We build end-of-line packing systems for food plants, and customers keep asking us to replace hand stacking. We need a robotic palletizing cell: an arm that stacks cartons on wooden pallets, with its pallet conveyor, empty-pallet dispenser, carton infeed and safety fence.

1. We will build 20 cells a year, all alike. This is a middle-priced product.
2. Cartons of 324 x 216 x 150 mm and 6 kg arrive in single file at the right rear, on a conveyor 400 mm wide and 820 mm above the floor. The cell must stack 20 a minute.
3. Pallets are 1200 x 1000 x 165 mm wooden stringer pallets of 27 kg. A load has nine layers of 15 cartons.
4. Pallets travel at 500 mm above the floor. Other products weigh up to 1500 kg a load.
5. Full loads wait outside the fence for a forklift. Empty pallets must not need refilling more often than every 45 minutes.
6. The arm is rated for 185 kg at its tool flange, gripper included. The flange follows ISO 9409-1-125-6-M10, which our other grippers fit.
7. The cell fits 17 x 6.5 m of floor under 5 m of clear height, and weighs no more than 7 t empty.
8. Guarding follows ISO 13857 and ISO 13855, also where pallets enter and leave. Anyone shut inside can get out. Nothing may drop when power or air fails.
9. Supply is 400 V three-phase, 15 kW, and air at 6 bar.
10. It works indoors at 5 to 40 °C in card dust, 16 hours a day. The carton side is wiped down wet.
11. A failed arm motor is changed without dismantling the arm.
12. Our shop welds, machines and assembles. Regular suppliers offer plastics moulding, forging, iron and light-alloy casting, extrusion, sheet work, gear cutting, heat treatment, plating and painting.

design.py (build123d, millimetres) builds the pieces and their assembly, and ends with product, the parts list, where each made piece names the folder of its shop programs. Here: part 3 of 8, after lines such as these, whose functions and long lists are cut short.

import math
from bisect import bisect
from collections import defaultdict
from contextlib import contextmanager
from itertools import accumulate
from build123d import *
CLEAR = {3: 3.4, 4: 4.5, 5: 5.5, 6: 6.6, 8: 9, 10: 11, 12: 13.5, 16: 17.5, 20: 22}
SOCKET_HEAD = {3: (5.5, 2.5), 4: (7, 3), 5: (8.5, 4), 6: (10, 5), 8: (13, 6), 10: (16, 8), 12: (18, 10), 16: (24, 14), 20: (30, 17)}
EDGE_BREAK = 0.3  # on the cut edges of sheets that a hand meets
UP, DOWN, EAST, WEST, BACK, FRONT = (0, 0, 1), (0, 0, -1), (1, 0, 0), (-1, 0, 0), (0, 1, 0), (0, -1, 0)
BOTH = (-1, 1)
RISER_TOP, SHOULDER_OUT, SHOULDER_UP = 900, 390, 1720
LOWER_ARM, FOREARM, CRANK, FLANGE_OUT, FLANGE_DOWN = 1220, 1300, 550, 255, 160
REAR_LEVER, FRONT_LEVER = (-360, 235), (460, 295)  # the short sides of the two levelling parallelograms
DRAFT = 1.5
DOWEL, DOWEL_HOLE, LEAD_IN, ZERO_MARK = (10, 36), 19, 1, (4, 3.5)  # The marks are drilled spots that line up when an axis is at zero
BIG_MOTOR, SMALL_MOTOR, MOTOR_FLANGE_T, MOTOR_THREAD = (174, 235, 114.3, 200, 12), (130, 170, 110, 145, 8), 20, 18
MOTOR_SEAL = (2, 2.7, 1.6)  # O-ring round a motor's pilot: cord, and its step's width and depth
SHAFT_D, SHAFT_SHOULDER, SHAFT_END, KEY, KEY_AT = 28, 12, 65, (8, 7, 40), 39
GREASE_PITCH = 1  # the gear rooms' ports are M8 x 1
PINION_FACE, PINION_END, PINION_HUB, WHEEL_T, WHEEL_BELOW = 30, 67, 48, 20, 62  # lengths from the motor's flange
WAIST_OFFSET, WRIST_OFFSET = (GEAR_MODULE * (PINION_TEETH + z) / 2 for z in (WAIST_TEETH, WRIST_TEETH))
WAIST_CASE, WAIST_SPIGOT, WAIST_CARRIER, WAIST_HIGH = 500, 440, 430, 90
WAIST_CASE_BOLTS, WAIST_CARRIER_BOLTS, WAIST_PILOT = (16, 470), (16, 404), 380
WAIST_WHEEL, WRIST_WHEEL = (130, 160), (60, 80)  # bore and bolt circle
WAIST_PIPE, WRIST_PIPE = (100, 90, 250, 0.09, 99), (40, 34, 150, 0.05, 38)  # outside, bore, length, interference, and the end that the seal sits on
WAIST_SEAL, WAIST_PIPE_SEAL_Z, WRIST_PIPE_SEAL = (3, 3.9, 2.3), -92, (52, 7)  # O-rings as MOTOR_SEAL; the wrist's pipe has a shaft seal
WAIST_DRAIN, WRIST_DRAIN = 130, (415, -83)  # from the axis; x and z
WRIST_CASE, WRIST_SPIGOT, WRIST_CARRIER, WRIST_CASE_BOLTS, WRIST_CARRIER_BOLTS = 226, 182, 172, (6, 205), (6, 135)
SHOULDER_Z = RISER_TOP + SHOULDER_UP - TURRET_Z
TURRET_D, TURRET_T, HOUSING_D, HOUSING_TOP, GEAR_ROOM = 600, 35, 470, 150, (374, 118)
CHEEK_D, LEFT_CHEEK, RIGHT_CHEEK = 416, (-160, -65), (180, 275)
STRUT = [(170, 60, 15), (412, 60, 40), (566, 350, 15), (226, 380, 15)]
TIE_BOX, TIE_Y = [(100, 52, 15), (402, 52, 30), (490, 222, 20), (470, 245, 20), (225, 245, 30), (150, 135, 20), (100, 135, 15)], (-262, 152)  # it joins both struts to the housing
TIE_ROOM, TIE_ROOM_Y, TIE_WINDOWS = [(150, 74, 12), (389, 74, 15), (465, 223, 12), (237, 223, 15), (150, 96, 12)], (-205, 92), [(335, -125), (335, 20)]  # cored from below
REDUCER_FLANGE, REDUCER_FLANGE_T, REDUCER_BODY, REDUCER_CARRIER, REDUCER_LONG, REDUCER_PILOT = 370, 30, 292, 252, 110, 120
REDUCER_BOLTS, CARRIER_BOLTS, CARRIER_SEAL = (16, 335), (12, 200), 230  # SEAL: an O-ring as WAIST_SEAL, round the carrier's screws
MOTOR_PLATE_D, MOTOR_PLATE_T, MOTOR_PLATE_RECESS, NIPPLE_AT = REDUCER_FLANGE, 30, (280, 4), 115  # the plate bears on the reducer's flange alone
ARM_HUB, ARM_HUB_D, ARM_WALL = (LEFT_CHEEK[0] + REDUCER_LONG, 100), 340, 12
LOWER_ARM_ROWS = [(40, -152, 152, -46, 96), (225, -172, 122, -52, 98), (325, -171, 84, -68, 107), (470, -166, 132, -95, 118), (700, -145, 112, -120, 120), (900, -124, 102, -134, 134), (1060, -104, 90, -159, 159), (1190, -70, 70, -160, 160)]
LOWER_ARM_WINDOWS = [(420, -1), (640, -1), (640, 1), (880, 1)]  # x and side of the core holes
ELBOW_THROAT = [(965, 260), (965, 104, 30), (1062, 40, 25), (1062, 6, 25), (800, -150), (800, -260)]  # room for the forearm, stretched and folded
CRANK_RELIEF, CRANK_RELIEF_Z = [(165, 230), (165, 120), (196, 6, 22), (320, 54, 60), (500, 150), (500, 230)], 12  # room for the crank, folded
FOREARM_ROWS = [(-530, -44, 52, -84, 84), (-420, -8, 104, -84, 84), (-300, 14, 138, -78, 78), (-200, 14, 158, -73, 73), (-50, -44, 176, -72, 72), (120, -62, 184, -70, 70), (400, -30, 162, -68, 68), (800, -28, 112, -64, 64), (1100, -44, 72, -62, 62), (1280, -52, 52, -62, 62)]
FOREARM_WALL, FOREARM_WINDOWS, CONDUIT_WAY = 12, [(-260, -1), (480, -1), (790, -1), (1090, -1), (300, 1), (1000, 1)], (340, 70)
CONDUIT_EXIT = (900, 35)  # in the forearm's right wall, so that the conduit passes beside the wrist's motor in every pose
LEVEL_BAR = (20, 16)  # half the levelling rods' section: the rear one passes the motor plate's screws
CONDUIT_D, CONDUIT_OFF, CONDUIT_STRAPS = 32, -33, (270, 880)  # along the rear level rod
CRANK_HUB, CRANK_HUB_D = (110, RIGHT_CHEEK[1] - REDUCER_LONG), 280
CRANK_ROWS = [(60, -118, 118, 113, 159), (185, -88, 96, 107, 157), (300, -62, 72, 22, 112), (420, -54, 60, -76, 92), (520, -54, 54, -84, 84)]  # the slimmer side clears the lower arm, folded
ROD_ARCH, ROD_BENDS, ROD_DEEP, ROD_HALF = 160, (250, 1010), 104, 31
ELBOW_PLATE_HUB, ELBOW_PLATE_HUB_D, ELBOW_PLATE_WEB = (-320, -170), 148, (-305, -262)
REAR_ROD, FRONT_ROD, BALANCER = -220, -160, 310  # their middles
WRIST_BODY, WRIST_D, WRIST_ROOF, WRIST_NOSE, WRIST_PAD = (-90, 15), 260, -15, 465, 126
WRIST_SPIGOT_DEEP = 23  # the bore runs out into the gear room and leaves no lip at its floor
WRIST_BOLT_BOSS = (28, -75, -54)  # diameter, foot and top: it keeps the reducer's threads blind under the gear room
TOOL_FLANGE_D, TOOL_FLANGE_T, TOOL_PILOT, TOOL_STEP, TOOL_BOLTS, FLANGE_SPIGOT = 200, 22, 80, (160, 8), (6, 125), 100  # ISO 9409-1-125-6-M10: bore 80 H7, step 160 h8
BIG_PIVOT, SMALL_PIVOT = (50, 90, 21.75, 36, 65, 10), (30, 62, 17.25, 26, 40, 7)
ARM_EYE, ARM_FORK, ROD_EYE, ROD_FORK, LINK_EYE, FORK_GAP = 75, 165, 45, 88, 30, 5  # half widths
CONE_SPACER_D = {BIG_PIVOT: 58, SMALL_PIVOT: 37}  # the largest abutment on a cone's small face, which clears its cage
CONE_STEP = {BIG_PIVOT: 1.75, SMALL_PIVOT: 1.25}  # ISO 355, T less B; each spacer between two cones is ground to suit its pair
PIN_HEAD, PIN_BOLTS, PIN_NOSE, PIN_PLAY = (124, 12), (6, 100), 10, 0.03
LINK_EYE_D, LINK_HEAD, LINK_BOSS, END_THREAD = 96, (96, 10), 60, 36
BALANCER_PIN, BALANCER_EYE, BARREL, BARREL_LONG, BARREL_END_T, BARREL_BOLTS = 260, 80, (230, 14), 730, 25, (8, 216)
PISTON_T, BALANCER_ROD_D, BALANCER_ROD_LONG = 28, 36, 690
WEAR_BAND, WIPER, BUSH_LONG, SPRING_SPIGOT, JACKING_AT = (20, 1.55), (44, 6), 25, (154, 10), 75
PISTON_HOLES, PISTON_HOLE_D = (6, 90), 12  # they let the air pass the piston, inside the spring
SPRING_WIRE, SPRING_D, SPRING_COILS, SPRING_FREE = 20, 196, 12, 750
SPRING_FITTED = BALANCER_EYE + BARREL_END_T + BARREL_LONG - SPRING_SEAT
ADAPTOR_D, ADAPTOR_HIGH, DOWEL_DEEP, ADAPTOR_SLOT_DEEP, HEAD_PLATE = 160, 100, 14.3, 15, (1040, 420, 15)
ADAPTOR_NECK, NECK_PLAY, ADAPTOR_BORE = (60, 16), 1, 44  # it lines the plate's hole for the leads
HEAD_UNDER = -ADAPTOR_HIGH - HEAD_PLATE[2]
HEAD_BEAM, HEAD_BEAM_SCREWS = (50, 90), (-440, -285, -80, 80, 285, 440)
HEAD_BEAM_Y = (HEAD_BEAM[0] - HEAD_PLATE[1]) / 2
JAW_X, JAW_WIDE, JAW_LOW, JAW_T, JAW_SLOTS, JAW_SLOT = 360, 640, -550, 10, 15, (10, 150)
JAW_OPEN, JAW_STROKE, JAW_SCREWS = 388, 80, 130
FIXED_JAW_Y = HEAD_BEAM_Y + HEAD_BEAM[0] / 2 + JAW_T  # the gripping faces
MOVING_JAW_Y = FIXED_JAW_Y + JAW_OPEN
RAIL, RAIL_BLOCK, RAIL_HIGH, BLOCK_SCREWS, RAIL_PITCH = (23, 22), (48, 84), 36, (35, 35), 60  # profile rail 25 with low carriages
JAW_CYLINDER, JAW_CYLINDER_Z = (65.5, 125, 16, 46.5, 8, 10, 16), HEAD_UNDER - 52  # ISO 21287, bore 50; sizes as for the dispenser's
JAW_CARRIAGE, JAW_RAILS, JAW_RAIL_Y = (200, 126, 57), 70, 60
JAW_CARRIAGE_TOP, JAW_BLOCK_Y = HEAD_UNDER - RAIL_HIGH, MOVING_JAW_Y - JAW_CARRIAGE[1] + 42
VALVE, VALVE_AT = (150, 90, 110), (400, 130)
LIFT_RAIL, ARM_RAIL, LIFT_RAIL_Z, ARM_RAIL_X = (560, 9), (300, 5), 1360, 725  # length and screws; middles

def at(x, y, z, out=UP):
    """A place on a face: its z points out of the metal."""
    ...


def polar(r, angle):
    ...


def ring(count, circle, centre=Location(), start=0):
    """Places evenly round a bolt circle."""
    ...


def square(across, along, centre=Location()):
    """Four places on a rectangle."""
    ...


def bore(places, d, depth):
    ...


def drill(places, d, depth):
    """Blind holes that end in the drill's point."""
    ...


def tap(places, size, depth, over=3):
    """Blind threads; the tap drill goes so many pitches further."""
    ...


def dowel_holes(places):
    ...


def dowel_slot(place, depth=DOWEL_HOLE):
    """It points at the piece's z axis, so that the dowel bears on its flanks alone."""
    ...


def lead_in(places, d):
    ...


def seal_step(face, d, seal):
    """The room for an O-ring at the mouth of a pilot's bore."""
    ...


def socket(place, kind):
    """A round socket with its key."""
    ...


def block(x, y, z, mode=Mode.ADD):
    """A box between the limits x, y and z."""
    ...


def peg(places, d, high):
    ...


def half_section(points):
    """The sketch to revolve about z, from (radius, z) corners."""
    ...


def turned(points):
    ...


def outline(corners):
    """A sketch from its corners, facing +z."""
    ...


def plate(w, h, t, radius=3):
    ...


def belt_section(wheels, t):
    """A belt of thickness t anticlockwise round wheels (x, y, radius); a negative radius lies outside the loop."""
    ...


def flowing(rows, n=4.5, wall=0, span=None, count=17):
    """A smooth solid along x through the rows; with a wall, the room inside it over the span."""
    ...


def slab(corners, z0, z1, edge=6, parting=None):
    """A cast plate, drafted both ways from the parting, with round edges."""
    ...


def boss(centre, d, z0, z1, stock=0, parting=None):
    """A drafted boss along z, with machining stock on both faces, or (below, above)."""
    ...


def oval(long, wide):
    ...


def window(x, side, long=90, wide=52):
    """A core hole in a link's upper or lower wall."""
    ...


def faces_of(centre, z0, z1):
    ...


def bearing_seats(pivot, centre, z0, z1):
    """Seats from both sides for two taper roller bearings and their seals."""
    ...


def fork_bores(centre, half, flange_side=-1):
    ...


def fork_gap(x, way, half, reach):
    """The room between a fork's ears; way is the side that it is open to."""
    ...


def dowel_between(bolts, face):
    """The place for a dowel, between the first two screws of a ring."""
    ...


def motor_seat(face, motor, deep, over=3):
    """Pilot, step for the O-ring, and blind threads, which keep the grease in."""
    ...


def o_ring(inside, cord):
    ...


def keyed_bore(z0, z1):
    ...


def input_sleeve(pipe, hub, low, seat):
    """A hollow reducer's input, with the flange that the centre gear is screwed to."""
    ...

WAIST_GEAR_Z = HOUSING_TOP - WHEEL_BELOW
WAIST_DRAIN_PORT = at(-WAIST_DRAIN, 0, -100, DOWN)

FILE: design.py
def make_waist_reducer_carrier():
    with BuildPart() as carrier:
        inner, pilot = WAIST_PIPE[0] / 2 + 10.1, WAIST_PILOT / 2 - 0.03
        revolve(half_section([(WAIST_PIPE[0] / 2, -100), (WAIST_CARRIER / 2, -100), (WAIST_CARRIER / 2, 0), (pilot, 0), (pilot, 6 - LEAD_IN), (pilot - LEAD_IN, 6), (inner, 6), (inner, -75.9), (inner + 6, -75.9), (inner + 6, -84.1), (WAIST_PIPE[0] / 2, -84.1)]), Axis.Z)
        bore(ring(*WAIST_CARRIER_BOLTS, at(0, 0, 0)), CLEAR[12], 100)
        dowel_holes([dowel_between(WAIST_CARRIER_BOLTS, Pos())])
        bore([at(0, 0, WAIST_PIPE_SEAL_Z + WAIST_SEAL[1] / 2)], WAIST_PIPE[4] + 2 * WAIST_SEAL[2], WAIST_SEAL[1])
        bore([WAIST_DRAIN_PORT], 8, 106)
    return carrier.part


def make_waist_o_ring():
    return o_ring(WAIST_PILOT, WAIST_SEAL[0])


def make_waist_pipe_o_ring():
    return o_ring(WAIST_PIPE[4] - 1, WAIST_SEAL[0])


def make_waist_reducer_input():
    return input_sleeve(WAIST_PIPE, WAIST_WHEEL, -84, WAIST_GEAR_Z)


# ---- Turret; upright, x ahead and y to the left
SIDE = Plane.XZ.location  # a link's axes on an upright piece
SHOULDER_AT, WAIST_MOTOR_AT = (SHOULDER_OUT, SHOULDER_Z), (0, -WAIST_OFFSET)
TOWER_AT, BALANCER_AT = (SHOULDER_OUT + REAR_LEVER[0], SHOULDER_Z + REAR_LEVER[1]), (SHOULDER_OUT, SHOULDER_Z + BALANCER_PIN)
TOWER_BOSS = (REAR_ROD + LINK_EYE + FORK_GAP, REAR_ROD + LINK_EYE + FORK_GAP + LINK_BOSS)
BALANCER_BOSS = (RIGHT_CHEEK[1] - LINK_BOSS, RIGHT_CHEEK[1])
CHEEK_FACES = [SIDE * at(*SHOULDER_AT, LEFT_CHEEK[0], DOWN) * Rot(0, 0, 180), SIDE * at(*SHOULDER_AT, RIGHT_CHEEK[1], UP)]
BATTERY_BOX, BATTERY_AT = (50, 190, 45), (45, 270)
BATTERY_SCREWS = [SIDE * at(BATTERY_AT[0], BATTERY_AT[1] + s * 75, TOWER_BOSS[0] + 5, DOWN) for s in BOTH]
TURRET_SLOT = dowel_between(WAIST_CARRIER_BOLTS, Pos()) * at(0, 0, 0, DOWN)
TURRET_GREASE = [at(-150, y, HOUSING_TOP) for y in (-20, 50)]  # nipple and vent
STOP_SCREWS = [at(*polar(TURRET_D / 2 - 26, a), TURRET_T - 1) for a in (154, 175, 184, 193)]  # where a waist stop can be fitted

def turret_skin(stock=0):
    with BuildPart() as turret:
        r, h = TURRET_D / 2, HOUSING_D / 2
        add(boss((0, 0), WAIST_CARRIER + 10, -stock, 10, parting=10))
        revolve(Plane.XZ * outline([(0, 0), (r, 0), (r - 1, TURRET_T, 8), (h + 14, TURRET_T + 3, 10), (h + 10, 84, 8), (h, 88, 4), (h - 2, HOUSING_TOP - 4, 12), (0, HOUSING_TOP - 4)]), Axis.Z)
        add(boss(WAIST_MOTOR_AT, 176, 20, 100, parting=20))
        add(Pos(*WAIST_MOTOR_AT) * slab([(i * 94, j * 94, 24) for i, j in ((-1, -1), (1, -1), (1, 1), (-1, 1))], 95, HOUSING_TOP + stock, 0, parting=95))
        add(boss((0, 0), WAIST_PIPE[0] + 36, 130, HOUSING_TOP + stock, parting=130))
        add([boss(tuple(p.position)[:2], 36, 130, HOUSING_TOP + stock, parting=130) for p in TURRET_GREASE])
        for z0, z1 in (LEFT_CHEEK, RIGHT_CHEEK):
            add(SIDE * boss(SHOULDER_AT, CHEEK_D, z0, z1, (stock * (z0 < 0), stock * (z0 > 0))))
            add(SIDE * slab(STRUT, z0 + 4, z1 - 6, 10))
        for z0, z1 in ((LEFT_CHEEK[1] - 34, LEFT_CHEEK[1] + 20), (RIGHT_CHEEK[0] - 20, RIGHT_CHEEK[0] + 32)):  # pockets on the struts' inner sides
            add(SIDE * slab([(200, 108, 15), (418, 108, 25), (530, 310, 12), (390, 240, 160), (225, 345, 12)], z0, z1, 6), mode=Mode.SUBTRACT)
        extrude(Plane.XZ.offset(-TIE_Y[1]) * outline(TIE_BOX), amount=TIE_Y[1] - TIE_Y[0], dir=FRONT)
        add(SIDE * slab([(60, 20, 10), (135, 20, 10), (262, 330, 10), (222, 345, 10)], RIGHT_CHEEK[0] + 28, RIGHT_CHEEK[1] - 17, 6))  # the right strut's heel
        add(slab([(90, -266, 15), (150, -245, 60), (268, -95, 120), (286, 60, 80), (240, 146, 15), (90, 146, 15)], 20, 60, 0, parting=20))  # its seat on the rim
        for z0, z1 in ((LEFT_CHEEK[0] - 20, LEFT_CHEEK[0] + 45), (RIGHT_CHEEK[1] - 45, RIGHT_CHEEK[1] + 20)):  # pockets in the struts
            add(SIDE * slab([(232, 125, 20), (392, 125, 25), (432, 205, 15), (250, 235, 15)], z0, z1, 8), mode=Mode.SUBTRACT)
        for z0, z1 in ((LEFT_CHEEK[1] - 12, LEFT_CHEEK[1] + 1), (RIGHT_CHEEK[0] - 1, RIGHT_CHEEK[0] + 12)):
            add(SIDE * boss(SHOULDER_AT, CHEEK_D - 30, z0, z1), mode=Mode.SUBTRACT)
        add(SIDE * slab([(30, 25, 10), (215, 25, 10), (260, 560, 10), (30, 530, 10)], LEFT_CHEEK[0] + 7, TOWER_BOSS[1] - 2, 6))
        add(SIDE * slab([(120, 200, 25), (180, 200, 20), (162, 425, 18), (120, 425, 18)], LEFT_CHEEK[0] - 9, TOWER_BOSS[1] + 9, 0), mode=Mode.SUBTRACT)
        add(SIDE * slab([(-70, 22, 10), (110, 22, 10), (88, TOWER_AT[1] + 10, 20), (-8, TOWER_AT[1] + 10, 20), (-16, 330, 300)], TOWER_BOSS[0] + 5, TOWER_BOSS[1] - 4, 8))
        add(SIDE * boss(TOWER_AT, 112, *TOWER_BOSS, stock))
        add(SIDE * slab([(280, 590, 10), (500, 590, 10), (428, BALANCER_AT[1] + 15, 10), (352, BALANCER_AT[1] + 15, 10)], BALANCER_BOSS[0] + 5, BALANCER_BOSS[1] - 5, 6))
        add(SIDE * boss(BALANCER_AT, 100, *BALANCER_BOSS, (0, stock)))
    return turret.part


def turret_room():
    """The gear room, cored from below."""
    with BuildPart() as room:
        revolve(Plane.XZ * outline([(0, -30), (GEAR_ROOM[0] / 2, -30), (GEAR_ROOM[0] / 2, 40, 5), (HOUSING_D / 2 - 18, 48, 8), (HOUSING_D / 2 - 18, GEAR_ROOM[1], 10), (0, GEAR_ROOM[1])]), Axis.Z)
        peg([at(*WAIST_MOTOR_AT, 64)], 84, HOUSING_TOP)
        add(boss(WAIST_MOTOR_AT, 130, 44, 92))
    return room.part


def tie_room():
    with BuildPart() as room:
        extrude(Plane.XZ.offset(-TIE_ROOM_Y[1]) * outline(TIE_ROOM), amount=TIE_ROOM_Y[1] - TIE_ROOM_Y[0], dir=FRONT)
        bore([at(0, 0, HOUSING_TOP)], HOUSING_D + 16, HOUSING_TOP)
        for centre in TIE_WINDOWS:
            extrude(Pos(*centre, 25) * Rot(0, 0, 90) * oval(80, 56), amount=60, dir=UP)
    return room.part


def make_turret():
    with BuildPart() as turret:
        add(turret_skin())
        add([turret_room(), tie_room()], mode=Mode.SUBTRACT)
        bore([at(0, 0, 0, DOWN)], WAIST_PILOT, 8)
        seal_step(at(0, 0, 0, DOWN), WAIST_PILOT, WAIST_SEAL)
        dowel_slot(TURRET_SLOT)
        tap(ring(*WAIST_CARRIER_BOLTS, at(0, 0, 0, DOWN)), 12, 24)
        bore([at(0, 0, HOUSING_TOP)], WAIST_PIPE[0], 40)
        motor_seat(at(*WAIST_MOTOR_AT, HOUSING_TOP), BIG_MOTOR, 6)
        bore(TURRET_GREASE, 8, HOUSING_TOP - GEAR_ROOM[1])
        bore(CHEEK_FACES, REDUCER_FLANGE + 2, REDUCER_FLANGE_T)
        bore(CHEEK_FACES, REDUCER_BODY, RIGHT_CHEEK[1] - RIGHT_CHEEK[0])
        tap([p for face in CHEEK_FACES for p in ring(*REDUCER_BOLTS, face * Pos(0, 0, -REDUCER_FLANGE_T))], 12, 28)
        bore([SIDE * at(*TOWER_AT, TOWER_BOSS[0], DOWN), SIDE * at(*BALANCER_AT, BALANCER_BOSS[1])], SMALL_PIVOT[0], LINK_BOSS)
        tap(BATTERY_SCREWS, 6, 14)
        bore([p * Pos(0, 0, 10) for p in STOP_SCREWS], 20, 10)
        bore(STOP_SCREWS, 12, TURRET_T)
        drill([at(*polar(TURRET_D / 2 - 16, 205), TURRET_T + 1.5), *(SIDE * at(SHOULDER_OUT + CHEEK_D / 2, SHOULDER_Z, z, EAST) for z in (LEFT_CHEEK[1] - 15, RIGHT_CHEEK[0] + 15))], *ZERO_MARK)
    return turret.part


def terminal_box(size, holes, screw):
    """A bought box on z = 0, with a lid seam and holes right through for its screws."""
    with BuildPart() as box:
        with BuildSketch():
            RectangleRounded(*size[:2], 6)
        extrude(amount=size[2])
        with BuildSketch(Plane.XY.offset(size[2] - 14)):
            RectangleRounded(size[0] + 2, size[1] + 2, 6)
            RectangleRounded(size[0] - 2, size[1] - 2, 5, mode=Mode.SUBTRACT)
        extrude(amount=1.5, mode=Mode.SUBTRACT)
        bore([at(x, y, size[2]) for x, y in holes], CLEAR[screw], size[2])
        bore([at(x, y, size[2]) for x, y in holes], SOCKET_HEAD[screw][0] + 2, size[2] - 10)
    return box.part


def make_battery_box():
    return terminal_box(BATTERY_BOX, [(0, -75), (0, 75)], 6)


def make_grease_nipple():
    with BuildPart() as nipple:
        revolve(half_section([(0, -5.5), (4, -5.5), (4, 0), (3, 0), (3, 3), (2.45, 4.4), (2.45, 5.8), (3.25, 6.8), (3.25, 7.9), (1.6, 10.5), (0, 10.5)]), Axis.Z)
        with BuildSketch():
            RegularPolygon(4.5, 6, major_radius=False)
        extrude(amount=3)
    return nipple.part


def make_vent_plug():
    with BuildPart() as plug_:
        revolve(half_section([(0, -7), (4, -7), (4, 0), (6, 0), (6, 4), (0, 4)]), Axis.Z)
        with BuildSketch(Plane.XY.offset(4)):
            RegularPolygon(2, 6, major_radius=False)
        extrude(amount=-4, mode=Mode.SUBTRACT)
    return plug_.part


# ---- Shoulder drive; z = 0 is the cheek's outer face
PLATE_GREASE = [at(s * NIPPLE_AT, 0, MOTOR_PLATE_T) for s in (1, -1)]


def make_arm_reducer_case():
    with BuildPart() as case:
        r, pilot, body = REDUCER_CARRIER / 2 + 0.1, MOTOR_PLATE_RECESS[0] / 2 - 0.03, REDUCER_BODY / 2 - 0.03
        revolve(half_section([(r, 5 - REDUCER_LONG), (body - 1, 5 - REDUCER_LONG), (body, 6 - REDUCER_LONG), (body, -REDUCER_FLANGE_T), (REDUCER_FLANGE / 2, -REDUCER_FLANGE_T), (REDUCER_FLANGE / 2, 0),
                              (152, 0), (152, -2.4), (148, -2.4), (148, 0), (pilot, 0), (pilot, 3.5), (r, 3.5)]), Axis.Z)
        bore(ring(*REDUCER_BOLTS), CLEAR[12], REDUCER_FLANGE_T)
    return case.part


def make_flange_o_ring():
    return o_ring(297, 3)


def make_arm_reducer_carrier():
    with BuildPart() as carrier:
        pilot = REDUCER_PILOT / 2 - 0.03
        revolve(half_section([(0, -REDUCER_LONG - 6), (pilot - LEAD_IN, -REDUCER_LONG - 6), (pilot, LEAD_IN - REDUCER_LONG - 6), (pilot, -REDUCER_LONG), (REDUCER_CARRIER / 2, -REDUCER_LONG), (REDUCER_CARRIER / 2, -20), (24.1, -20), (24.1, -100), (0, -100)]), Axis.Z)
        bore(ring(*CARRIER_BOLTS, at(0, 0, -20)), CLEAR[16], REDUCER_LONG)
        dowel_holes([dowel_between(CARRIER_BOLTS, Pos(0, 0, -REDUCER_LONG)) * at(0, 0, 0, DOWN)])
        cord, wide, deep = WAIST_SEAL
        with BuildSketch(Plane.XY.offset(-REDUCER_LONG)):
            Circle((CARRIER_SEAL + cord + wide) / 2)
            Circle((CARRIER_SEAL + cord - wide) / 2, mode=Mode.SUBTRACT)
        extrude(amount=deep, mode=Mode.SUBTRACT)
    return carrier.part


def make_carrier_o_ring():
    return o_ring(CARRIER_SEAL, WAIST_SEAL[0])


def make_arm_reducer_input():
    with BuildPart() as gear:
        top = MOTOR_PLATE_T - SHAFT_SHOULDER
        peg([at(0, 0, -99.5)], 48, 99.5 + top)
        keyed_bore(MOTOR_PLATE_T - PINION_END, top)
    return gear.part


def make_motor_plate():
    with BuildPart() as cover:
        peg([at(0, 0, 0)], MOTOR_PLATE_D, MOTOR_PLATE_T)
        bore([at(0, 0, 0, DOWN)], *MOTOR_PLATE_RECESS)
        motor_seat(at(0, 0, MOTOR_PLATE_T), BIG_MOTOR, MOTOR_PLATE_T, 2)
        bore(ring(*REDUCER_BOLTS, at(0, 0, MOTOR_PLATE_T)), CLEAR[12], MOTOR_PLATE_T)
        bore(PLATE_GREASE, 8, MOTOR_PLATE_T)
    return cover.part


def carrier_seat(face):
    """Where a link is screwed to a reducer's carrier."""
    bore([face], REDUCER_PILOT, 8)
    lead_in([face], REDUCER_PILOT)
    dowel_slot(dowel_between(CARRIER_BOLTS, face))
    tap(ring(*CARRIER_BOLTS, face), 16, 33)


# ---- Links
def crank_relief(wall=0):
    with BuildPart() as relief:
        face = outline(CRANK_RELIEF)
        extrude(Pos(0, 0, CRANK_RELIEF_Z - wall) * (Face(face.outer_wire().offset_2d(wall)) if wall else face), amount=170, dir=UP, taper=0 if wall else -DRAFT)
    return relief.part


def elbow_gap(wall=0):
    """The room between the lower arm's ears."""
    face, half = outline([*ELBOW_THROAT, (LOWER_ARM + 150, -260), (LOWER_ARM + 150, 260)]), ARM_EYE + FORK_GAP + wall
    return Solid.extrude(Pos(0, 0, -half) * (Face(face.outer_wire().offset_2d(wall)) if wall else face), (0, 0, 2 * half))


def lower_arm_skin(stock=0):
    with BuildPart() as arm:
        add(flowing(LOWER_ARM_ROWS))
        add(crank_relief(), mode=Mode.SUBTRACT)
        add(boss((0, 0), ARM_HUB_D, ARM_HUB[0] - stock, ARM_HUB[1], parting=0))
        add(boss((LOWER_ARM, 0), 176, -ARM_FORK, ARM_FORK, stock))
    return arm.part


def lower_arm_room():
    with BuildPart() as room:
        add(flowing(LOWER_ARM_ROWS, wall=ARM_WALL, span=(135, LOWER_ARM - 66)))
        add([elbow_gap(ARM_WALL + 1), crank_relief(ARM_WALL + 3)], mode=Mode.SUBTRACT)
        add(boss((0, 0), 290, ARM_HUB[0] + 48, ARM_HUB[1] + 30, parting=ARM_HUB[1] + 30))
        block((100, 140), (-75, 75), (ARM_HUB[0] + 48, 82))  # the core's way from the hub's pocket
        add([window(x, side, 100, 64) for x, side in LOWER_ARM_WINDOWS])
    return room.part


def make_lower_arm():
    with BuildPart() as arm:
        add(lower_arm_skin())
        add([lower_arm_room(), elbow_gap()], mode=Mode.SUBTRACT)
        carrier_seat(at(0, 0, ARM_HUB[0], DOWN))
        drill([at(0, -ARM_HUB_D / 2, ARM_HUB[0] + 15, FRONT)], *ZERO_MARK)
        fork_bores((LOWER_ARM, 0), ARM_FORK, 1)
    return arm.part


def forearm_skin(stock=0):
    with BuildPart() as arm:
        add(flowing(FOREARM_ROWS, count=25))
        add([boss((0, 0), 168, -ARM_EYE, ARM_EYE, stock), boss((FOREARM, 0), 140, -ARM_EYE, ARM_EYE, stock), boss((-CRANK, 0), 136, -ROD_FORK, ROD_FORK, stock)])
    return arm.part


def forearm_room():
    with BuildPart() as room:
        add(flowing(FOREARM_ROWS, wall=FOREARM_WALL, span=(140 - CRANK, FOREARM - 85), count=25))
        add([window(x, side, 110) for x, side in FOREARM_WINDOWS])
        extrude(Pos(*CONDUIT_WAY) * oval(110, 52), amount=110, dir=DOWN, taper=DRAFT)  # the conduit's way in
        extrude(Pos(*CONDUIT_EXIT) * oval(110, 52), amount=110, dir=UP, taper=DRAFT)  # and out
        bore([at(0, 0, 100)], 136, 200)
    return room.part


TAIL_GAP = (-CRANK, -1, ROD_EYE, 120)


def make_forearm():
    with BuildPart() as arm:
        add(forearm_skin())
        add([forearm_room(), fork_gap(*TAIL_GAP)], mode=Mode.SUBTRACT)
        for x in (0, FOREARM):
            bearing_seats(BIG_PIVOT, (x, 0), -ARM_EYE, ARM_EYE)
        fork_bores((-CRANK, 0), ROD_FORK)
    return arm.part


def crank_skin(stock=0):
    with BuildPart() as crank:
        add(flowing(CRANK_ROWS, 3.5))
        add(boss((0, 0), CRANK_HUB_D, *CRANK_HUB, (0, stock)))
        add(boss((CRANK, 0), 136, -ROD_FORK, ROD_FORK, stock))
        add(fork_gap(CRANK, 1, ROD_EYE, 105), mode=Mode.SUBTRACT)
    return crank.part


def crank_room():
    """Cored from the fork."""
    return flowing(CRANK_ROWS, 3.5, 16, (225, CRANK - 100))


def make_crank():
    with BuildPart() as crank:
        add(crank_skin())
        add(crank_room(), mode=Mode.SUBTRACT)
        carrier_seat(at(0, 0, CRANK_HUB[1]))
        drill([at(-CRANK_HUB_D / 2, 0, CRANK_HUB[1] - 15, WEST)], *ZERO_MARK)
        fork_bores((CRANK, 0), ROD_FORK)
    return crank.part


def drive_rod_skin(stock=0):
    def strip(half, short):
        (a, b), y = ROD_BENDS, ROD_ARCH
        return [(short + 0.4 * half, short * y / a - 0.7 * half, 9), (a + 0.3 * half, y - half, 160), (b - 0.33 * half, y - half, 160), (LOWER_ARM - short - 0.45 * half, short * y / (LOWER_ARM - b) - 0.65 * half, 9),
                (LOWER_ARM - short + 0.45 * half, short * y / (LOWER_ARM - b) + 0.65 * half, 9), (b + 0.33 * half, y + half, 190), (a - 0.3 * half, y + half, 190), (short - 0.4 * half, short * y / a + 0.7 * half, 9)]
    with BuildPart() as rod:
        add(slab(strip(ROD_DEEP / 2, 8), -ROD_HALF, ROD_HALF, 6))
        for s in BOTH:
            add(slab(strip(ROD_DEEP / 2 - 19, 110), *sorted((s * 9, s * (ROD_HALF + 5))), 5, parting=s * (ROD_HALF + 5)), mode=Mode.SUBTRACT)
        add([boss((x, 0), 132, -ROD_EYE, ROD_EYE, stock) for x in (0, LOWER_ARM)])
    return rod.part


def make_drive_rod():
    with BuildPart() as rod:
        add(drive_rod_skin())
        for x in (0, LOWER_ARM):
            bearing_seats(BIG_PIVOT, (x, 0), -ROD_EYE, ROD_EYE)
    return rod.part


def level_rod_skin(long, stock=0):
    with BuildPart() as rod:
        y, z = LEVEL_BAR
        add(flowing([(10, -36, 36, -24, 24), (230, -y, y, -z, z), (long - 230, -y, y, -z, z), (long - 10, -36, 36, -24, 24)]))
        add([boss((x, 0), LINK_EYE_D, -LINK_EYE, LINK_EYE, stock) for x in (0, long)])
    return rod.part


def level_rod(long):
    with BuildPart() as rod:
        add(level_rod_skin(long))
        for x in (0, long):
            bearing_seats(SMALL_PIVOT, (x, 0), -LINK_EYE, LINK_EYE)
    return rod.part


def make_rear_level_rod():
    return level_rod(LOWER_ARM)


def make_conduit_strap():
    """It holds the conduit to the rear level rod."""
    with BuildPart() as strap:
        y, z = (half - 8 for half in LEVEL_BAR)
        wheels = [(y, -z, 8), (y, z, 8), (-y, z, 8), (-y, -z, 8), (0, CONDUIT_OFF, CONDUIT_D / 2)]
        extrude(Plane.YZ * belt_section(wheels, 2), amount=10, both=True)
    return strap.part


def make_front_level_rod():
    return level_rod(FOREARM)


REAR_BOSS = (REAR_ROD - LINK_EYE - FORK_GAP - LINK_BOSS, REAR_ROD - LINK_EYE - FORK_GAP)
FRONT_BOSS = (FRONT_ROD - LINK_EYE - FORK_GAP - LINK_BOSS, FRONT_ROD - LINK_EYE - FORK_GAP)


def elbow_plate_skin(stock=0):
    with BuildPart() as plate_:
        (z0, z1), rear, front = ELBOW_PLATE_WEB, math.hypot(*REAR_LEVER), math.hypot(*FRONT_LEVER)
        add(Rot(0, 0, math.degrees(math.atan2(*REAR_LEVER[::-1]))) * flowing([(10, -66, 66, z0 - 6, z1 + 4), (rear / 2, -95, 25, z0, z1), (rear - 8, -42, 42, z0 - 3, z1)], 4, count=9))
        add(Rot(0, 0, math.degrees(math.atan2(*FRONT_LEVER[::-1]))) * flowing([(10, -68, 68, z0 - 3, z1 + 30), (front / 2, -56, 56, z0 + 22, z1 + 42), (front - 8, -42, 42, FRONT_BOSS[0] + 6, FRONT_BOSS[1] - 6)], 4, count=9))
        add(Rot(0, 0, math.degrees(math.atan2(*FRONT_LEVER[::-1]))) * flowing([(70, -44, 44, z0 + 20, z1 + 80), (front / 2, -32, 32, z0 + 42, z1 + 90), (front - 40, -22, 22, FRONT_BOSS[0] + 24, z1 + 100)], 4, count=9), mode=Mode.SUBTRACT)
        add([boss((0, 0), ELBOW_PLATE_HUB_D, *ELBOW_PLATE_HUB, stock), boss(REAR_LEVER, 104, *REAR_BOSS, stock), boss(FRONT_LEVER, 104, *FRONT_BOSS, stock)])
    return plate_.part


def make_elbow_plate():
    with BuildPart() as plate_:
        add(elbow_plate_skin())
        bearing_seats(BIG_PIVOT, (0, 0), *ELBOW_PLATE_HUB)
        bore([at(*REAR_LEVER, REAR_BOSS[1]), at(*FRONT_LEVER, FRONT_BOSS[1])], SMALL_PIVOT[0], LINK_BOSS)
    return plate_.part


# ---- Wrist; upright, with the origin on its pivot
WRIST_BOSS = (FRONT_ROD + LINK_EYE + FORK_GAP, FRONT_ROD + LINK_EYE + FORK_GAP + LINK_BOSS)
WRIST_MOTOR_AT = (FLANGE_OUT + WRIST_OFFSET, 0)
WRIST_CASE_HOLES = ring(*WRIST_CASE_BOLTS, at(FLANGE_OUT, 0, WRIST_BODY[0], DOWN), 30)
WRIST_BOX, WRIST_BOX_Z = (130, 150, 70), 5
WRIST_BOX_SCREWS = [at(WRIST_NOSE, s * 40, WRIST_BOX_Z - 50, EAST) for s in BOTH]
WRIST_GREASE = [at(FLANGE_OUT - 30, s * 42, WRIST_BODY[1]) for s in BOTH]
WRIST_DRAIN_PORT = at(WRIST_DRAIN[0], 0, WRIST_DRAIN[1], DOWN)


def wrist_skin(stock=0):
    with BuildPart() as wrist:
        low, high = WRIST_BODY
        add(boss((FLANGE_OUT, 0), WRIST_D, low - stock, high - 4, parting=low))
        with BuildSketch(Plane.XY.offset(low + 6)):
            with Locations(((FLANGE_OUT - 50 + WRIST_NOSE) / 2, 0)):
                RectangleRounded(WRIST_NOSE - FLANGE_OUT + 50, 150, 18)
        extrude(amount=high - low - 10)
        with BuildSketch(Plane.XY.offset(high - 4)):
            with Locations(((FLANGE_OUT - 50 + WRIST_NOSE) / 2, 0)):
                RectangleRounded(WRIST_NOSE - FLANGE_OUT + 50, WRIST_PAD, 18)
        extrude(amount=4 + stock)
        for s in BOTH:
            inner = ARM_EYE + FORK_GAP
            add(SIDE * boss((0, 0), 150 + stock / 5, *sorted((s * inner, s * (ARM_FORK + stock))), parting=s * inner))
            add(SIDE * slab([(0, -66, 10), (240, low + 8, 10), (240, high - 10, 10), (0, 62, 10)], *sorted((s * (inner + 2), s * 118)), 8))
        x, z = FRONT_LEVER
        add(SIDE * slab([(10, 20, 10), (200, -60, 10), (335, -60, 20), (x + 42, z - 10, 20), (x - 20, z + 44, 20)], WRIST_BOSS[0] + 6, WRIST_BOSS[0] + 38, 6))
        add(SIDE * slab([(150, 55, 14), (335, 55, 20), (x - 42, z - 62, 14)], WRIST_BOSS[0] - 9, WRIST_BOSS[1] - 14, 0), mode=Mode.SUBTRACT)
        add(SIDE * boss(FRONT_LEVER, 104, *WRIST_BOSS, stock))
    return wrist.part


def wrist_room():
    """The gear room, cored from below."""
    with BuildPart() as room:
        peg([at(FLANGE_OUT, 0, WRIST_BODY[0] - 30)], WRIST_SPIGOT - 10, WRIST_ROOF - WRIST_BODY[0] + 30)
        peg([at(*WRIST_MOTOR_AT, -68)], 76, 120)
        add(slab([(x, y, 20) for x, y in ((330, -56), (WRIST_NOSE - 25, -56), (WRIST_NOSE - 25, 56), (330, 56))], -69, WRIST_ROOF - 1, 5))
        add([boss(tuple(p.position)[:2], *WRIST_BOLT_BOSS, parting=WRIST_BOLT_BOSS[1]) for p in WRIST_CASE_HOLES if p.position.X > FLANGE_OUT + 1], mode=Mode.SUBTRACT)
    return room.part


def make_wrist():
    with BuildPart() as wrist:
        add(wrist_skin())
        add(wrist_room(), mode=Mode.SUBTRACT)
        bore([at(FLANGE_OUT, 0, WRIST_BODY[0], DOWN)], WRIST_SPIGOT, WRIST_SPIGOT_DEEP)
        seal_step(at(FLANGE_OUT, 0, WRIST_BODY[0], DOWN), WRIST_SPIGOT, MOTOR_SEAL)
        tap(WRIST_CASE_HOLES, 10, 22)
        bore([WRIST_DRAIN_PORT * Pos(0, 0, 2)], 16, 2)
        bore([WRIST_DRAIN_PORT], 8, 16)
        drill([at(FLANGE_OUT, -WRIST_D / 2, WRIST_BODY[0] + 12, FRONT)], *ZERO_MARK)
        bore([at(FLANGE_OUT, 0, WRIST_BODY[1])], WRIST_PIPE[0], 40)
        motor_seat(at(*WRIST_MOTOR_AT, WRIST_BODY[1]), SMALL_MOTOR, 6)
        bore(WRIST_GREASE, 8, WRIST_BODY[1] - WRIST_ROOF)
        bore([SIDE * at(0, 0, ARM_FORK)], BIG_PIVOT[4], 2 * ARM_FORK)
        tap(ring(*PIN_BOLTS, SIDE * at(0, 0, -ARM_FORK, DOWN)), 8, 16)
        bore([SIDE * at(*FRONT_LEVER, WRIST_BOSS[1])], SMALL_PIVOT[0], LINK_BOSS)
        tap(WRIST_BOX_SCREWS, 6, 14)
    return wrist.part


TOOL_SOCKET = at(-42, WRIST_BOX[1] / 2, 30, BACK), "Signal"


def make_wrist_box():
    with BuildPart() as box:
        add(terminal_box(WRIST_BOX, [(-40, -50), (40, -50)], 6))
        peg([at(0, WRIST_BOX[1] / 2, 28, BACK)], CONDUIT_D + 14, 24)  # the conduit's gland
        socket(*TOOL_SOCKET)
    return box.part


# The wrist reducer and flange; z = 0 is the wrist's pivot
CARRIER_Z, WRIST_GEAR_Z = TOOL_FLANGE_T - FLANGE_DOWN, WRIST_BODY[1] - WHEEL_BELOW
WRIST_CARRIER_HOLES = ring(*WRIST_CARRIER_BOLTS, at(0, 0, CARRIER_Z, DOWN), 15)
WRIST_SEAL_SEAT = at(0, 0, CARRIER_Z + 5, DOWN)


def make_wrist_reducer_case():
    with BuildPart() as case:
        r, z, pilot = WRIST_CARRIER / 2 + 0.1, WRIST_BODY[0], WRIST_SPIGOT / 2 - 0.07
        revolve(half_section([(r, CARRIER_Z + 3), (pilot + 2, CARRIER_Z + 3), (pilot + 2, z - 20), (WRIST_CASE / 2, z - 20), (WRIST_CASE / 2, z), (pilot, z), (pilot, z + 18 - LEAD_IN), (pilot - LEAD_IN, z + 18), (r, z + 18)]), Axis.Z)
        bore(ring(*WRIST_CASE_BOLTS, at(0, 0, z), 30), CLEAR[10], 20)
    return case.part


def make_wrist_reducer_carrier():
    with BuildPart() as carrier:
        inner, top = WRIST_PIPE[0] / 2 + 10.1, WRIST_BODY[0] + 17
        revolve(half_section([(FLANGE_SPIGOT / 2, CARRIER_Z), (WRIST_CARRIER / 2, CARRIER_Z), (WRIST_CARRIER / 2, top), (inner, top), (inner, CARRIER_Z + 23.1),
                              (inner + 6, CARRIER_Z + 23.1), (inner + 6, CARRIER_Z + 14.9), (WRIST_PIPE[0] / 2, CARRIER_Z + 14.9), (WRIST_PIPE[0] / 2, CARRIER_Z + 5), (FLANGE_SPIGOT / 2, CARRIER_Z + 5)]), Axis.Z)
        tap(WRIST_CARRIER_HOLES, 10, 22)
        bore([WRIST_SEAL_SEAT], *WRIST_PIPE_SEAL)
    return carrier.part


def make_wrist_o_ring():
    return o_ring(WRIST_SPIGOT, MOTOR_SEAL[0])


def make_wrist_pipe_seal():
    outside, wide = WRIST_PIPE_SEAL
    return shaft_seal((0, outside, 0, 1, WRIST_PIPE[4], wide))


def make_wrist_reducer_input():
    return input_sleeve(WRIST_PIPE, WRIST_WHEEL, CARRIER_Z + 15, WRIST_GEAR_Z)


TOOL_DOWEL = polar(TOOL_BOLTS[1] / 2, 30)


def make_tool_flange():
    """Its face is z = 0."""
    with BuildPart() as flange:
        r, pilot, t = TOOL_FLANGE_D / 2, FLANGE_SPIGOT / 2 - 0.02, TOOL_FLANGE_T
        rim, high = TOOL_STEP[0] / 2 - 0.02, TOOL_STEP[1]
        revolve(half_section([(TOOL_PILOT / 2, 1), (TOOL_PILOT / 2 + 1, 0), (rim - 1, 0), (rim, 1), (rim, high), (r - 1, high), (r, high + 1), (r, t - 1), (r - 1, t), (pilot, t), (pilot, t + 3.5), (pilot - 0.5, t + 4), (28, t + 4), (28, 12), (TOOL_PILOT / 2, 12)]), Axis.Z)
        face = at(0, 0, 0, DOWN)
        bore(ring(*WRIST_CARRIER_BOLTS, face, 15), CLEAR[10], t)
        bore(ring(*WRIST_CARRIER_BOLTS, face, 15), 18, 11)
        bore(ring(*TOOL_BOLTS, face), 10, t)
        bore([at(*TOOL_DOWEL, 0, DOWN)], DOWEL[0], t)
        drill([at(0, -r, (high + t) / 2, FRONT)], *ZERO_MARK)
    return flange.part


# ---- Pivots; a bearing's z = 0 is the floor of its seat
def bearing_cup(pivot):
    _, outside, wide = pivot[:3]
    with BuildPart() as cup:
        revolve(half_section([(outside / 2 - 8, 0), (outside / 2 - 1, 0), (outside / 2, 1), (outside / 2, 0.8 * wide), (outside / 2 - 3.5, 0.8 * wide)]), Axis.Z)
    return cup.part


def bearing_cone(pivot):
    """The inner ring with its rollers and cage as one."""
    inside, outside, wide, _, land, _ = pivot
    with BuildPart() as cone:
        race = lambda z: (outside / 2 - 8.04 + 4.5 * z / (0.8 * wide), z)
        revolve(half_section([(inside / 2, CONE_STEP[pivot]), race(CONE_STEP[pivot]), race(0.8 * wide), (land / 2 + 1, 0.85 * wide), (land / 2 + 1, wide), (inside / 2, wide)]), Axis.Z)
    return cone.part


def shaft_seal(pivot):
    _, outside, _, deep, land, wide = pivot
    with BuildPart() as seal:
        z0, z1 = deep - 1 - wide, deep - 1
        revolve(half_section([(land / 2, z0 + 1), (land / 2 + 2, z0), (land / 2 + 3, z1 - 2), (outside / 2 - 2, z1 - 2), (outside / 2 - 2, z0), (outside / 2, z0), (outside / 2, z1), (land / 2 + 1, z1)]), Axis.Z)
    return seal.part


def make_large_bearing_cup():
    return bearing_cup(BIG_PIVOT)


def make_large_bearing_cone():
    return bearing_cone(BIG_PIVOT)


def make_large_seal():
    return shaft_seal(BIG_PIVOT)


def make_small_bearing_cup():
    return bearing_cup(SMALL_PIVOT)


def make_small_bearing_cone():
    return bearing_cone(SMALL_PIVOT)


def make_small_seal():
    return shaft_seal(SMALL_PIVOT)


def ring_back(pivot, eye):
    """From an eye's middle to the back of its inner rings."""
    return eye - pivot[3] + pivot[2]


def fork_pin_corners(eye, fork, end):
    """From the head on the ear at -z to the tip."""
    r, land, head = BIG_PIVOT[0] / 2, BIG_PIVOT[4] / 2 - PIN_PLAY / 2, PIN_HEAD[0] / 2
    back = ring_back(BIG_PIVOT, eye)
    return [(head - 2, -fork - PIN_HEAD[1]), (head, 2 - fork - PIN_HEAD[1]), (head, -fork), (land, -fork), (land, -back - 2), (land - 1, -back), (r, -back), (r, end - 1.5), (r - 1, end), (0, end)]


def fork_pin(eye, fork):
    end = ring_back(BIG_PIVOT, eye) + PIN_NOSE
    with BuildPart() as pin:
        revolve(half_section([(0, -fork - PIN_HEAD[1]), *fork_pin_corners(eye, fork, end)]), Axis.Z)
        bore(ring(*PIN_BOLTS, at(0, 0, -fork)), CLEAR[8], PIN_HEAD[1])
        tap([at(0, 0, end)], 16, END_THREAD)
    return pin.part


def pivot_sleeve(eye, fork):
    """Drawn against the inner rings by one screw; its rim stands clear of the ear."""
    back, land, r, top = ring_back(BIG_PIVOT, eye), BIG_PIVOT[4] / 2 - PIN_PLAY / 2, BIG_PIVOT[0] / 2 + 0.02, fork + 9
    with BuildPart() as sleeve:
        revolve(half_section([(r + 0.5, back), (land - 1, back), (land, back + 2), (land, fork + 1), (55, fork + 1), (55, top - 2), (53, top), (CLEAR[16] / 2, top),
                              (CLEAR[16] / 2, back + PIN_NOSE + 2), (r, back + PIN_NOSE + 2), (r, back + 0.5)]), Axis.Z)
    return sleeve.part


def make_rod_pin():
    return fork_pin(ROD_EYE, ROD_FORK)


def make_rod_sleeve():
    return pivot_sleeve(ROD_EYE, ROD_FORK)


def make_wrist_pin():
    return fork_pin(ARM_EYE, ARM_FORK)


def make_wrist_sleeve():
    return pivot_sleeve(ARM_EYE, ARM_FORK)


PLATE_MID = -sum(ELBOW_PLATE_HUB) / 2
ELBOW_SHAFT_END = PLATE_MID + ring_back(BIG_PIVOT, ARM_EYE) + PIN_NOSE

LINK_BACK = ring_back(SMALL_PIVOT, LINK_EYE)
LINK_SPACER = LINK_EYE + FORK_GAP - LINK_BACK


def make_elbow_shaft():
    """It points to the left; behind its head a stub carries the balancer."""
    r, land, shoulder, tip = SMALL_PIVOT[0] / 2, SMALL_PIVOT[4] / 2, LINK_BACK - BALANCER, -BALANCER - LINK_BACK - LINK_SPACER + 2
    with BuildPart() as shaft:
        stub = [(0, tip), (r - 1, tip), (r, tip + 1.5), (r, shoulder), (land - 0.5, shoulder), (land, shoulder + 1), (land, shoulder + LINK_SPACER), (30, shoulder + LINK_SPACER + 4), (36, -ARM_FORK - PIN_HEAD[1])]
        revolve(half_section([*stub, *fork_pin_corners(ARM_EYE, ARM_FORK, ELBOW_SHAFT_END)]), Axis.Z)
        bore(ring(*PIN_BOLTS, at(0, 0, -ARM_FORK)), CLEAR[8], PIN_HEAD[1])
        tap([at(0, 0, ELBOW_SHAFT_END), at(0, 0, tip, DOWN)], 16, END_THREAD)
    return shaft.part


def spacer(inside, outside, long, stock=0):
    with BuildPart() as piece:
        r, o = inside / 2 + 0.02, outside / 2
        ends = [(r, 0.5), (r + 0.5 + stock, -stock), (o - 0.5 - stock / 2, -stock), (o, 1)]
        revolve(half_section(ends + [(x, long - z) for x, z in ends[::-1]]), Axis.Z)
    return piece.part


def make_elbow_spacer():
    return spacer(BIG_PIVOT[0], BIG_PIVOT[4] - PIN_PLAY, PLATE_MID - 2 * ring_back(BIG_PIVOT, ARM_EYE))


CONE_SPACERS = {LINK_EYE: "Link cone spacer", ROD_EYE: "Rod cone spacer", ARM_EYE: "Arm cone spacer"}


def cone_gap(pivot, eye):
    return 2 * (eye - pivot[3] + CONE_STEP[pivot])


def make_link_cone_spacer():
    return spacer(SMALL_PIVOT[0], CONE_SPACER_D[SMALL_PIVOT], cone_gap(SMALL_PIVOT, LINK_EYE))


def make_rod_cone_spacer():
    return spacer(BIG_PIVOT[0], CONE_SPACER_D[BIG_PIVOT], cone_gap(BIG_PIVOT, ROD_EYE))


def make_arm_cone_spacer():
    return spacer(BIG_PIVOT[0], CONE_SPACER_D[BIG_PIVOT], cone_gap(BIG_PIVOT, ARM_EYE))


def make_elbow_cap():
    return pivot_sleeve(ARM_EYE, ARM_EYE + 3)


def make_link_pin():
    """Its head lies outside the eye, at -z; a screw through the cap draws it into the boss."""
    r, land, head, end = SMALL_PIVOT[0] / 2 - 0.01, SMALL_PIVOT[4] / 2, -LINK_EYE - 2, LINK_EYE + FORK_GAP + LINK_BOSS - 2
    with BuildPart() as pin:
        revolve(half_section([(0, head - LINK_HEAD[1]), (LINK_HEAD[0] / 2 - 2, head - LINK_HEAD[1]), (LINK_HEAD[0] / 2, head - LINK_HEAD[1] + 2), (LINK_HEAD[0] / 2, head), (land, head),
                              (land, -LINK_BACK - 1), (land - 0.5, -LINK_BACK), (r, -LINK_BACK), (r, end - 1.5), (r - 1, end), (0, end)]), Axis.Z)
        tap([at(0, 0, end)], 16, END_THREAD)
    return pin.part


def make_link_spacer():
    return spacer(SMALL_PIVOT[0], SMALL_PIVOT[4], LINK_SPACER)


def make_link_cap():
    with BuildPart() as cap:
        r, t = LINK_HEAD[0] / 2, LINK_HEAD[1]
        revolve(half_section([(CLEAR[16] / 2, 0), (r - 0.5, 0), (r, 0.5), (r, t - 2), (r - 2, t), (CLEAR[16] / 2, t)]), Axis.Z)
    return cap.part


# ---- Balancer
BALANCER_EYE_OUTLINE = [(-LINK_EYE_D / 2, -LINK_EYE_D / 2, 46), (BALANCER_EYE, -LINK_EYE_D / 2, 6), (BALANCER_EYE, LINK_EYE_D / 2, 6), (-LINK_EYE_D / 2, LINK_EYE_D / 2, 46)]


def make_balancer_eye():
    with BuildPart() as eye:
        extrude(outline(BALANCER_EYE_OUTLINE), amount=LINK_EYE, both=True)
        bearing_seats(SMALL_PIVOT, (0, 0), -LINK_EYE, LINK_EYE)
        tap([at(BALANCER_EYE, 0, 0, EAST)], 20, 30)
    return eye.part


BARREL_PORT, GLAND_PORT = at(0, BARREL[0] / 2, 220, BACK), Rot(0, 0, -22.5) * at(0, BARREL[0] / 2, 14.5, BACK)  # grease for the wear band and for the bush
JACKING_HOLES, GLAND_NOSE = [at(s * JACKING_AT, 0, BARREL_END_T) for s in BOTH], -3 - SPRING_SPIGOT[1]
BREATHER_PORT = at(0, JACKING_AT, BARREL_END_T)  # for the air that the rod displaces


def make_balancer_barrel():
    with BuildPart() as barrel:
        peg([at(0, 0, 0)], BARREL[0], BARREL_LONG)
        bore([at(0, 0, BARREL_LONG)], BARREL[0] - 2 * BARREL[1], BARREL_LONG)
        tap([p for face in faces_of((0, 0), 0, BARREL_LONG) for p in ring(*BARREL_BOLTS, face)], 8, 18)
        bore([BARREL_PORT], 8, BARREL[1] + 1)
    return barrel.part


def barrel_end(hole):
    """z = 0 lies on the barrel's end."""
    r, spigot = BARREL[0] / 2, BARREL[0] / 2 - BARREL[1] - 0.3
    with BuildPart() as end:
        revolve(half_section([(hole / 2, -3), (spigot - 0.5, -3), (spigot, -2.5), (spigot, 0), (r, 0), (r, BARREL_END_T - 0.5), (r - 0.5, BARREL_END_T), (hole / 2, BARREL_END_T)]), Axis.Z)
        bore(ring(*BARREL_BOLTS, at(0, 0, BARREL_END_T)), CLEAR[8], BARREL_END_T)
    return end.part


def make_balancer_head():
    """Two studs in its threads jack the piston out, and hold the spring while the eyes are pinned or freed."""
    with BuildPart() as head:
        add(barrel_end(CLEAR[20]))
        bore(JACKING_HOLES, 16, BARREL_END_T + 3)
        bore([BREATHER_PORT], 8, BARREL_END_T + 3)
    return head.part


def make_breather():
    with BuildPart() as breather:
        revolve(half_section([(0, -6), (4, -6), (4, 0), (5, 0), (5, 4), (3.5, 13), (0, 13)]), Axis.Z)
        with BuildSketch():
            RegularPolygon(5.5, 6, major_radius=False)
        extrude(amount=4)
        bore([at(0, 0, -6, DOWN)], 4.5, 17)
    return breather.part


def make_balancer_gland():
    hole, r = BALANCER_ROD_D + 4, SPRING_SPIGOT[0] / 2
    with BuildPart() as gland:
        add(barrel_end(hole))
        revolve(half_section([(hole / 2, GLAND_NOSE), (r - 2, GLAND_NOSE), (r, GLAND_NOSE + 2), (r, -3), (hole / 2, -3)]), Axis.Z)
        bore([at(0, 0, BARREL_END_T)], *WIPER)
        bore([GLAND_PORT], 8, 10)
        bore([GLAND_PORT], 8 - GREASE_PITCH, (BARREL[0] - hole) / 2 + 1)
    return gland.part


def make_rod_wiper():
    with BuildPart() as wiper:
        r, (outside, wide) = BALANCER_ROD_D / 2, WIPER
        revolve(half_section([(r + 1, -wide), (outside / 2, -wide), (outside / 2, 0), (r + 2, 0), (r + 1, 2), (r, 2), (r + 1, -2)]), Axis.Z)
    return wiper.part


def make_balancer_bush():
    with BuildPart() as bush:
        r = BALANCER_ROD_D / 2
        revolve(half_section([(r + 0.03, 0), (r + 2, 0), (r + 2, BUSH_LONG), (r + 0.03, BUSH_LONG)]), Axis.Z)
    return bush.part


BAND_SEAT = BARREL[0] / 2 - BARREL[1] - WEAR_BAND[1] - 0.05


def piston_blank():
    r, (spigot, high) = BARREL[0] / 2 - BARREL[1] - 0.5, SPRING_SPIGOT
    return turned([(CLEAR[20] / 2, 0), (r - 1, 0), (r, 1), (r, PISTON_T - 0.5), (r - 0.5, PISTON_T), (spigot / 2, PISTON_T), (spigot / 2, PISTON_T + high - 2),
                   (spigot / 2 - 2, PISTON_T + high), (CLEAR[20] / 2, PISTON_T + high)])


def band_section(wide, thick):
    return half_section([(BAND_SEAT + r, (PISTON_T + s * wide) / 2) for r, s in ((0, -1), (thick, -1), (thick, 1), (0, 1))])


def make_balancer_piston():
    with BuildPart() as piston:
        add(piston_blank())
        revolve(band_section(WEAR_BAND[0] + 0.2, WEAR_BAND[1]), Axis.Z, mode=Mode.SUBTRACT)
        bore(ring(*PISTON_HOLES, at(0, 0, PISTON_T + SPRING_SPIGOT[1])), PISTON_HOLE_D, PISTON_T + SPRING_SPIGOT[1])
    return piston.part


def make_wear_band():
    """The gap between its ends is left undrawn."""
    with BuildPart() as band:
        revolve(band_section(*WEAR_BAND), Axis.Z)
    return band.part


def make_balancer_rod():
    with BuildPart() as rod:
        peg([at(0, 0, 0)], BALANCER_ROD_D, BALANCER_ROD_LONG)
        tap(faces_of((0, 0), 0, BALANCER_ROD_LONG), 20, 38)
    return rod.part


def make_balancer_stud():
    with BuildPart() as stud:
        peg([at(0, 0, -55)], 20, 55)
    return stud.part


def make_balancer_spring():
    with BuildPart() as spring:
        peg([at(0, 0, 0)], SPRING_D, SPRING_FITTED - 3)
        bore([at(0, 0, SPRING_FITTED)], SPRING_D - 2 * SPRING_WIRE, SPRING_FITTED)
    return spring.part


# ---- Clamp head
HEAD_DOWELS = ring(2, TOOL_BOLTS[1], start=90)


def make_head_adaptor():
    r, pilot, way, neck, end = ADAPTOR_D / 2, TOOL_PILOT / 2 - 0.02, ADAPTOR_BORE / 2, ADAPTOR_NECK[0] / 2, -ADAPTOR_HIGH - ADAPTOR_NECK[1]
    with BuildPart() as adaptor:
        revolve(half_section([(way, end + 4), (way + 4, end), (neck - 1, end), (neck, end + 1), (neck, -ADAPTOR_HIGH), (r - 1, -ADAPTOR_HIGH), (r, 1 - ADAPTOR_HIGH), (r, -1), (r - 1, 0),
                              (pilot, 0), (pilot, 5), (pilot - 1, 6), (way, 6)]), Axis.Z)
        bore(ring(*TOOL_BOLTS), CLEAR[10], ADAPTOR_HIGH)
        dowel_slot(Pos(*TOOL_DOWEL), ADAPTOR_SLOT_DEEP)
        drill([p * at(0, 0, -ADAPTOR_HIGH, DOWN) for p in HEAD_DOWELS], DOWEL[0], DOWEL[1] - HEAD_PLATE[2] + 2)
    return adaptor.part


def make_dowel_pin():
    with BuildPart() as pin:
        r, long = DOWEL[0] / 2, DOWEL[1]
        revolve(half_section([(0, 0), (r - 0.5, 0), (r, 1.5), (r, long - 1.5), (r - 0.5, long), (0, long)]), Axis.Z)
    return pin.part


JAW_RAIL_PLACES = [at(s * JAW_RAILS, JAW_RAIL_Y, HEAD_UNDER, DOWN) for s in BOTH]
VALVE_HOLES = [(s * (VALVE[0] / 2 - 10), 0) for s in BOTH]


def head_plate_blank():
    with BuildPart() as piece:
        with Locations((0, 0, -HEAD_PLATE[2])):
            add(plate(*HEAD_PLATE, 20))
        bore([Pos()], ADAPTOR_NECK[0] + NECK_PLAY, HEAD_PLATE[2])
        bore([Pos(s * 200, 20) for s in BOTH], 130, HEAD_PLATE[2])
    return piece.part


def make_head_plate():
    """Its top is z = 0."""
    with BuildPart() as piece:
        add(head_plate_blank())
        chamfer(piece.faces().filter_by(Plane.XY).edges(), EDGE_BREAK)
        bore(HEAD_DOWELS[:1], DOWEL[0], HEAD_PLATE[2])
        dowel_slot(HEAD_DOWELS[1], HEAD_PLATE[2])
        bore(ring(*TOOL_BOLTS), CLEAR[10], HEAD_PLATE[2])
        bore([Pos(x, HEAD_BEAM_Y) for x in HEAD_BEAM_SCREWS], CLEAR[10], HEAD_PLATE[2])
        bore([Pos(s * JAW_X, 0, ADAPTOR_HIGH) * rail * p for s in BOTH for rail in JAW_RAIL_PLACES for p in rail_holes(ARM_RAIL)], 6, HEAD_PLATE[2])
        bore([Pos(s * VALVE_AT[0] + x, VALVE_AT[1] + y) for s in BOTH for x, y in VALVE_HOLES], 6, HEAD_PLATE[2])
    return piece.part


CYLINDER_SCREWS = square(JAW_CYLINDER[3], JAW_CYLINDER[3], at(0, -HEAD_PLATE[1] / 2, JAW_CYLINDER_Z, FRONT))
FIXED_JAW_SCREWS = [at(s * JAW_SCREWS, FIXED_JAW_Y, JAW_CYLINDER_Z + JAW_CYLINDER[3] / 2, BACK) for s in BOTH]
MOVING_JAW_SCREWS = square(2 * JAW_RAILS, JAW_CARRIAGE[2] - 22, at(0, MOVING_JAW_Y + JAW_T, JAW_CARRIAGE_TOP - JAW_CARRIAGE[2] / 2, BACK))
JAW_ROD_SCREW = at(0, MOVING_JAW_Y + JAW_T, JAW_CYLINDER_Z, BACK)
JAW_BLOCK_SCREWS = [p for s in BOTH for p in square(*BLOCK_SCREWS, at(s * JAW_RAILS, JAW_BLOCK_Y, JAW_CARRIAGE_TOP - JAW_CARRIAGE[2], DOWN))]


def make_head_beam():
    with BuildPart() as beam:
        block((-HEAD_PLATE[0] / 2, HEAD_PLATE[0] / 2), (-HEAD_PLATE[1] / 2, FIXED_JAW_Y - JAW_T), (HEAD_UNDER - HEAD_BEAM[1], HEAD_UNDER))
        tap([at(x, HEAD_BEAM_Y, HEAD_UNDER) for x in HEAD_BEAM_SCREWS], 10, 23)
        bore([Pos(s * JAW_X, 0) * p for s in BOTH for p in CYLINDER_SCREWS], CLEAR[8], HEAD_BEAM[0])
        tap([Pos(s * JAW_X, -JAW_T) * p for s in BOTH for p in FIXED_JAW_SCREWS], 8, 18)
    return beam.part


def jaw_plate(y, top):
    """Slits part its lower edge into fingers, which follow cartons of uneven size."""
    with BuildPart() as jaw:
        block((-JAW_WIDE / 2, JAW_WIDE / 2), (y, y + JAW_T), (JAW_LOW, top))
        for k in range(JAW_SLOTS):
            x = (k + 1) * JAW_WIDE / (JAW_SLOTS + 1) - JAW_WIDE / 2
            block((x - JAW_SLOT[0] / 2, x + JAW_SLOT[0] / 2), (y, y + JAW_T), (JAW_LOW, JAW_LOW + JAW_SLOT[1]), Mode.SUBTRACT)
    return jaw.part


def make_fixed_jaw():
    with BuildPart() as jaw:
        add(jaw_plate(FIXED_JAW_Y - JAW_T, HEAD_UNDER - 10))
        bore([*FIXED_JAW_SCREWS, *(Pos(0, HEAD_BEAM[0]) * p for p in CYLINDER_SCREWS)], CLEAR[8], JAW_T)
    return jaw.part


def make_moving_jaw():
    with BuildPart() as jaw:
        add(jaw_plate(MOVING_JAW_Y, JAW_CARRIAGE_TOP + 4))
        bore(MOVING_JAW_SCREWS, CLEAR[8], JAW_T)
        bore([JAW_ROD_SCREW], CLEAR[10], JAW_T)
    return jaw.part
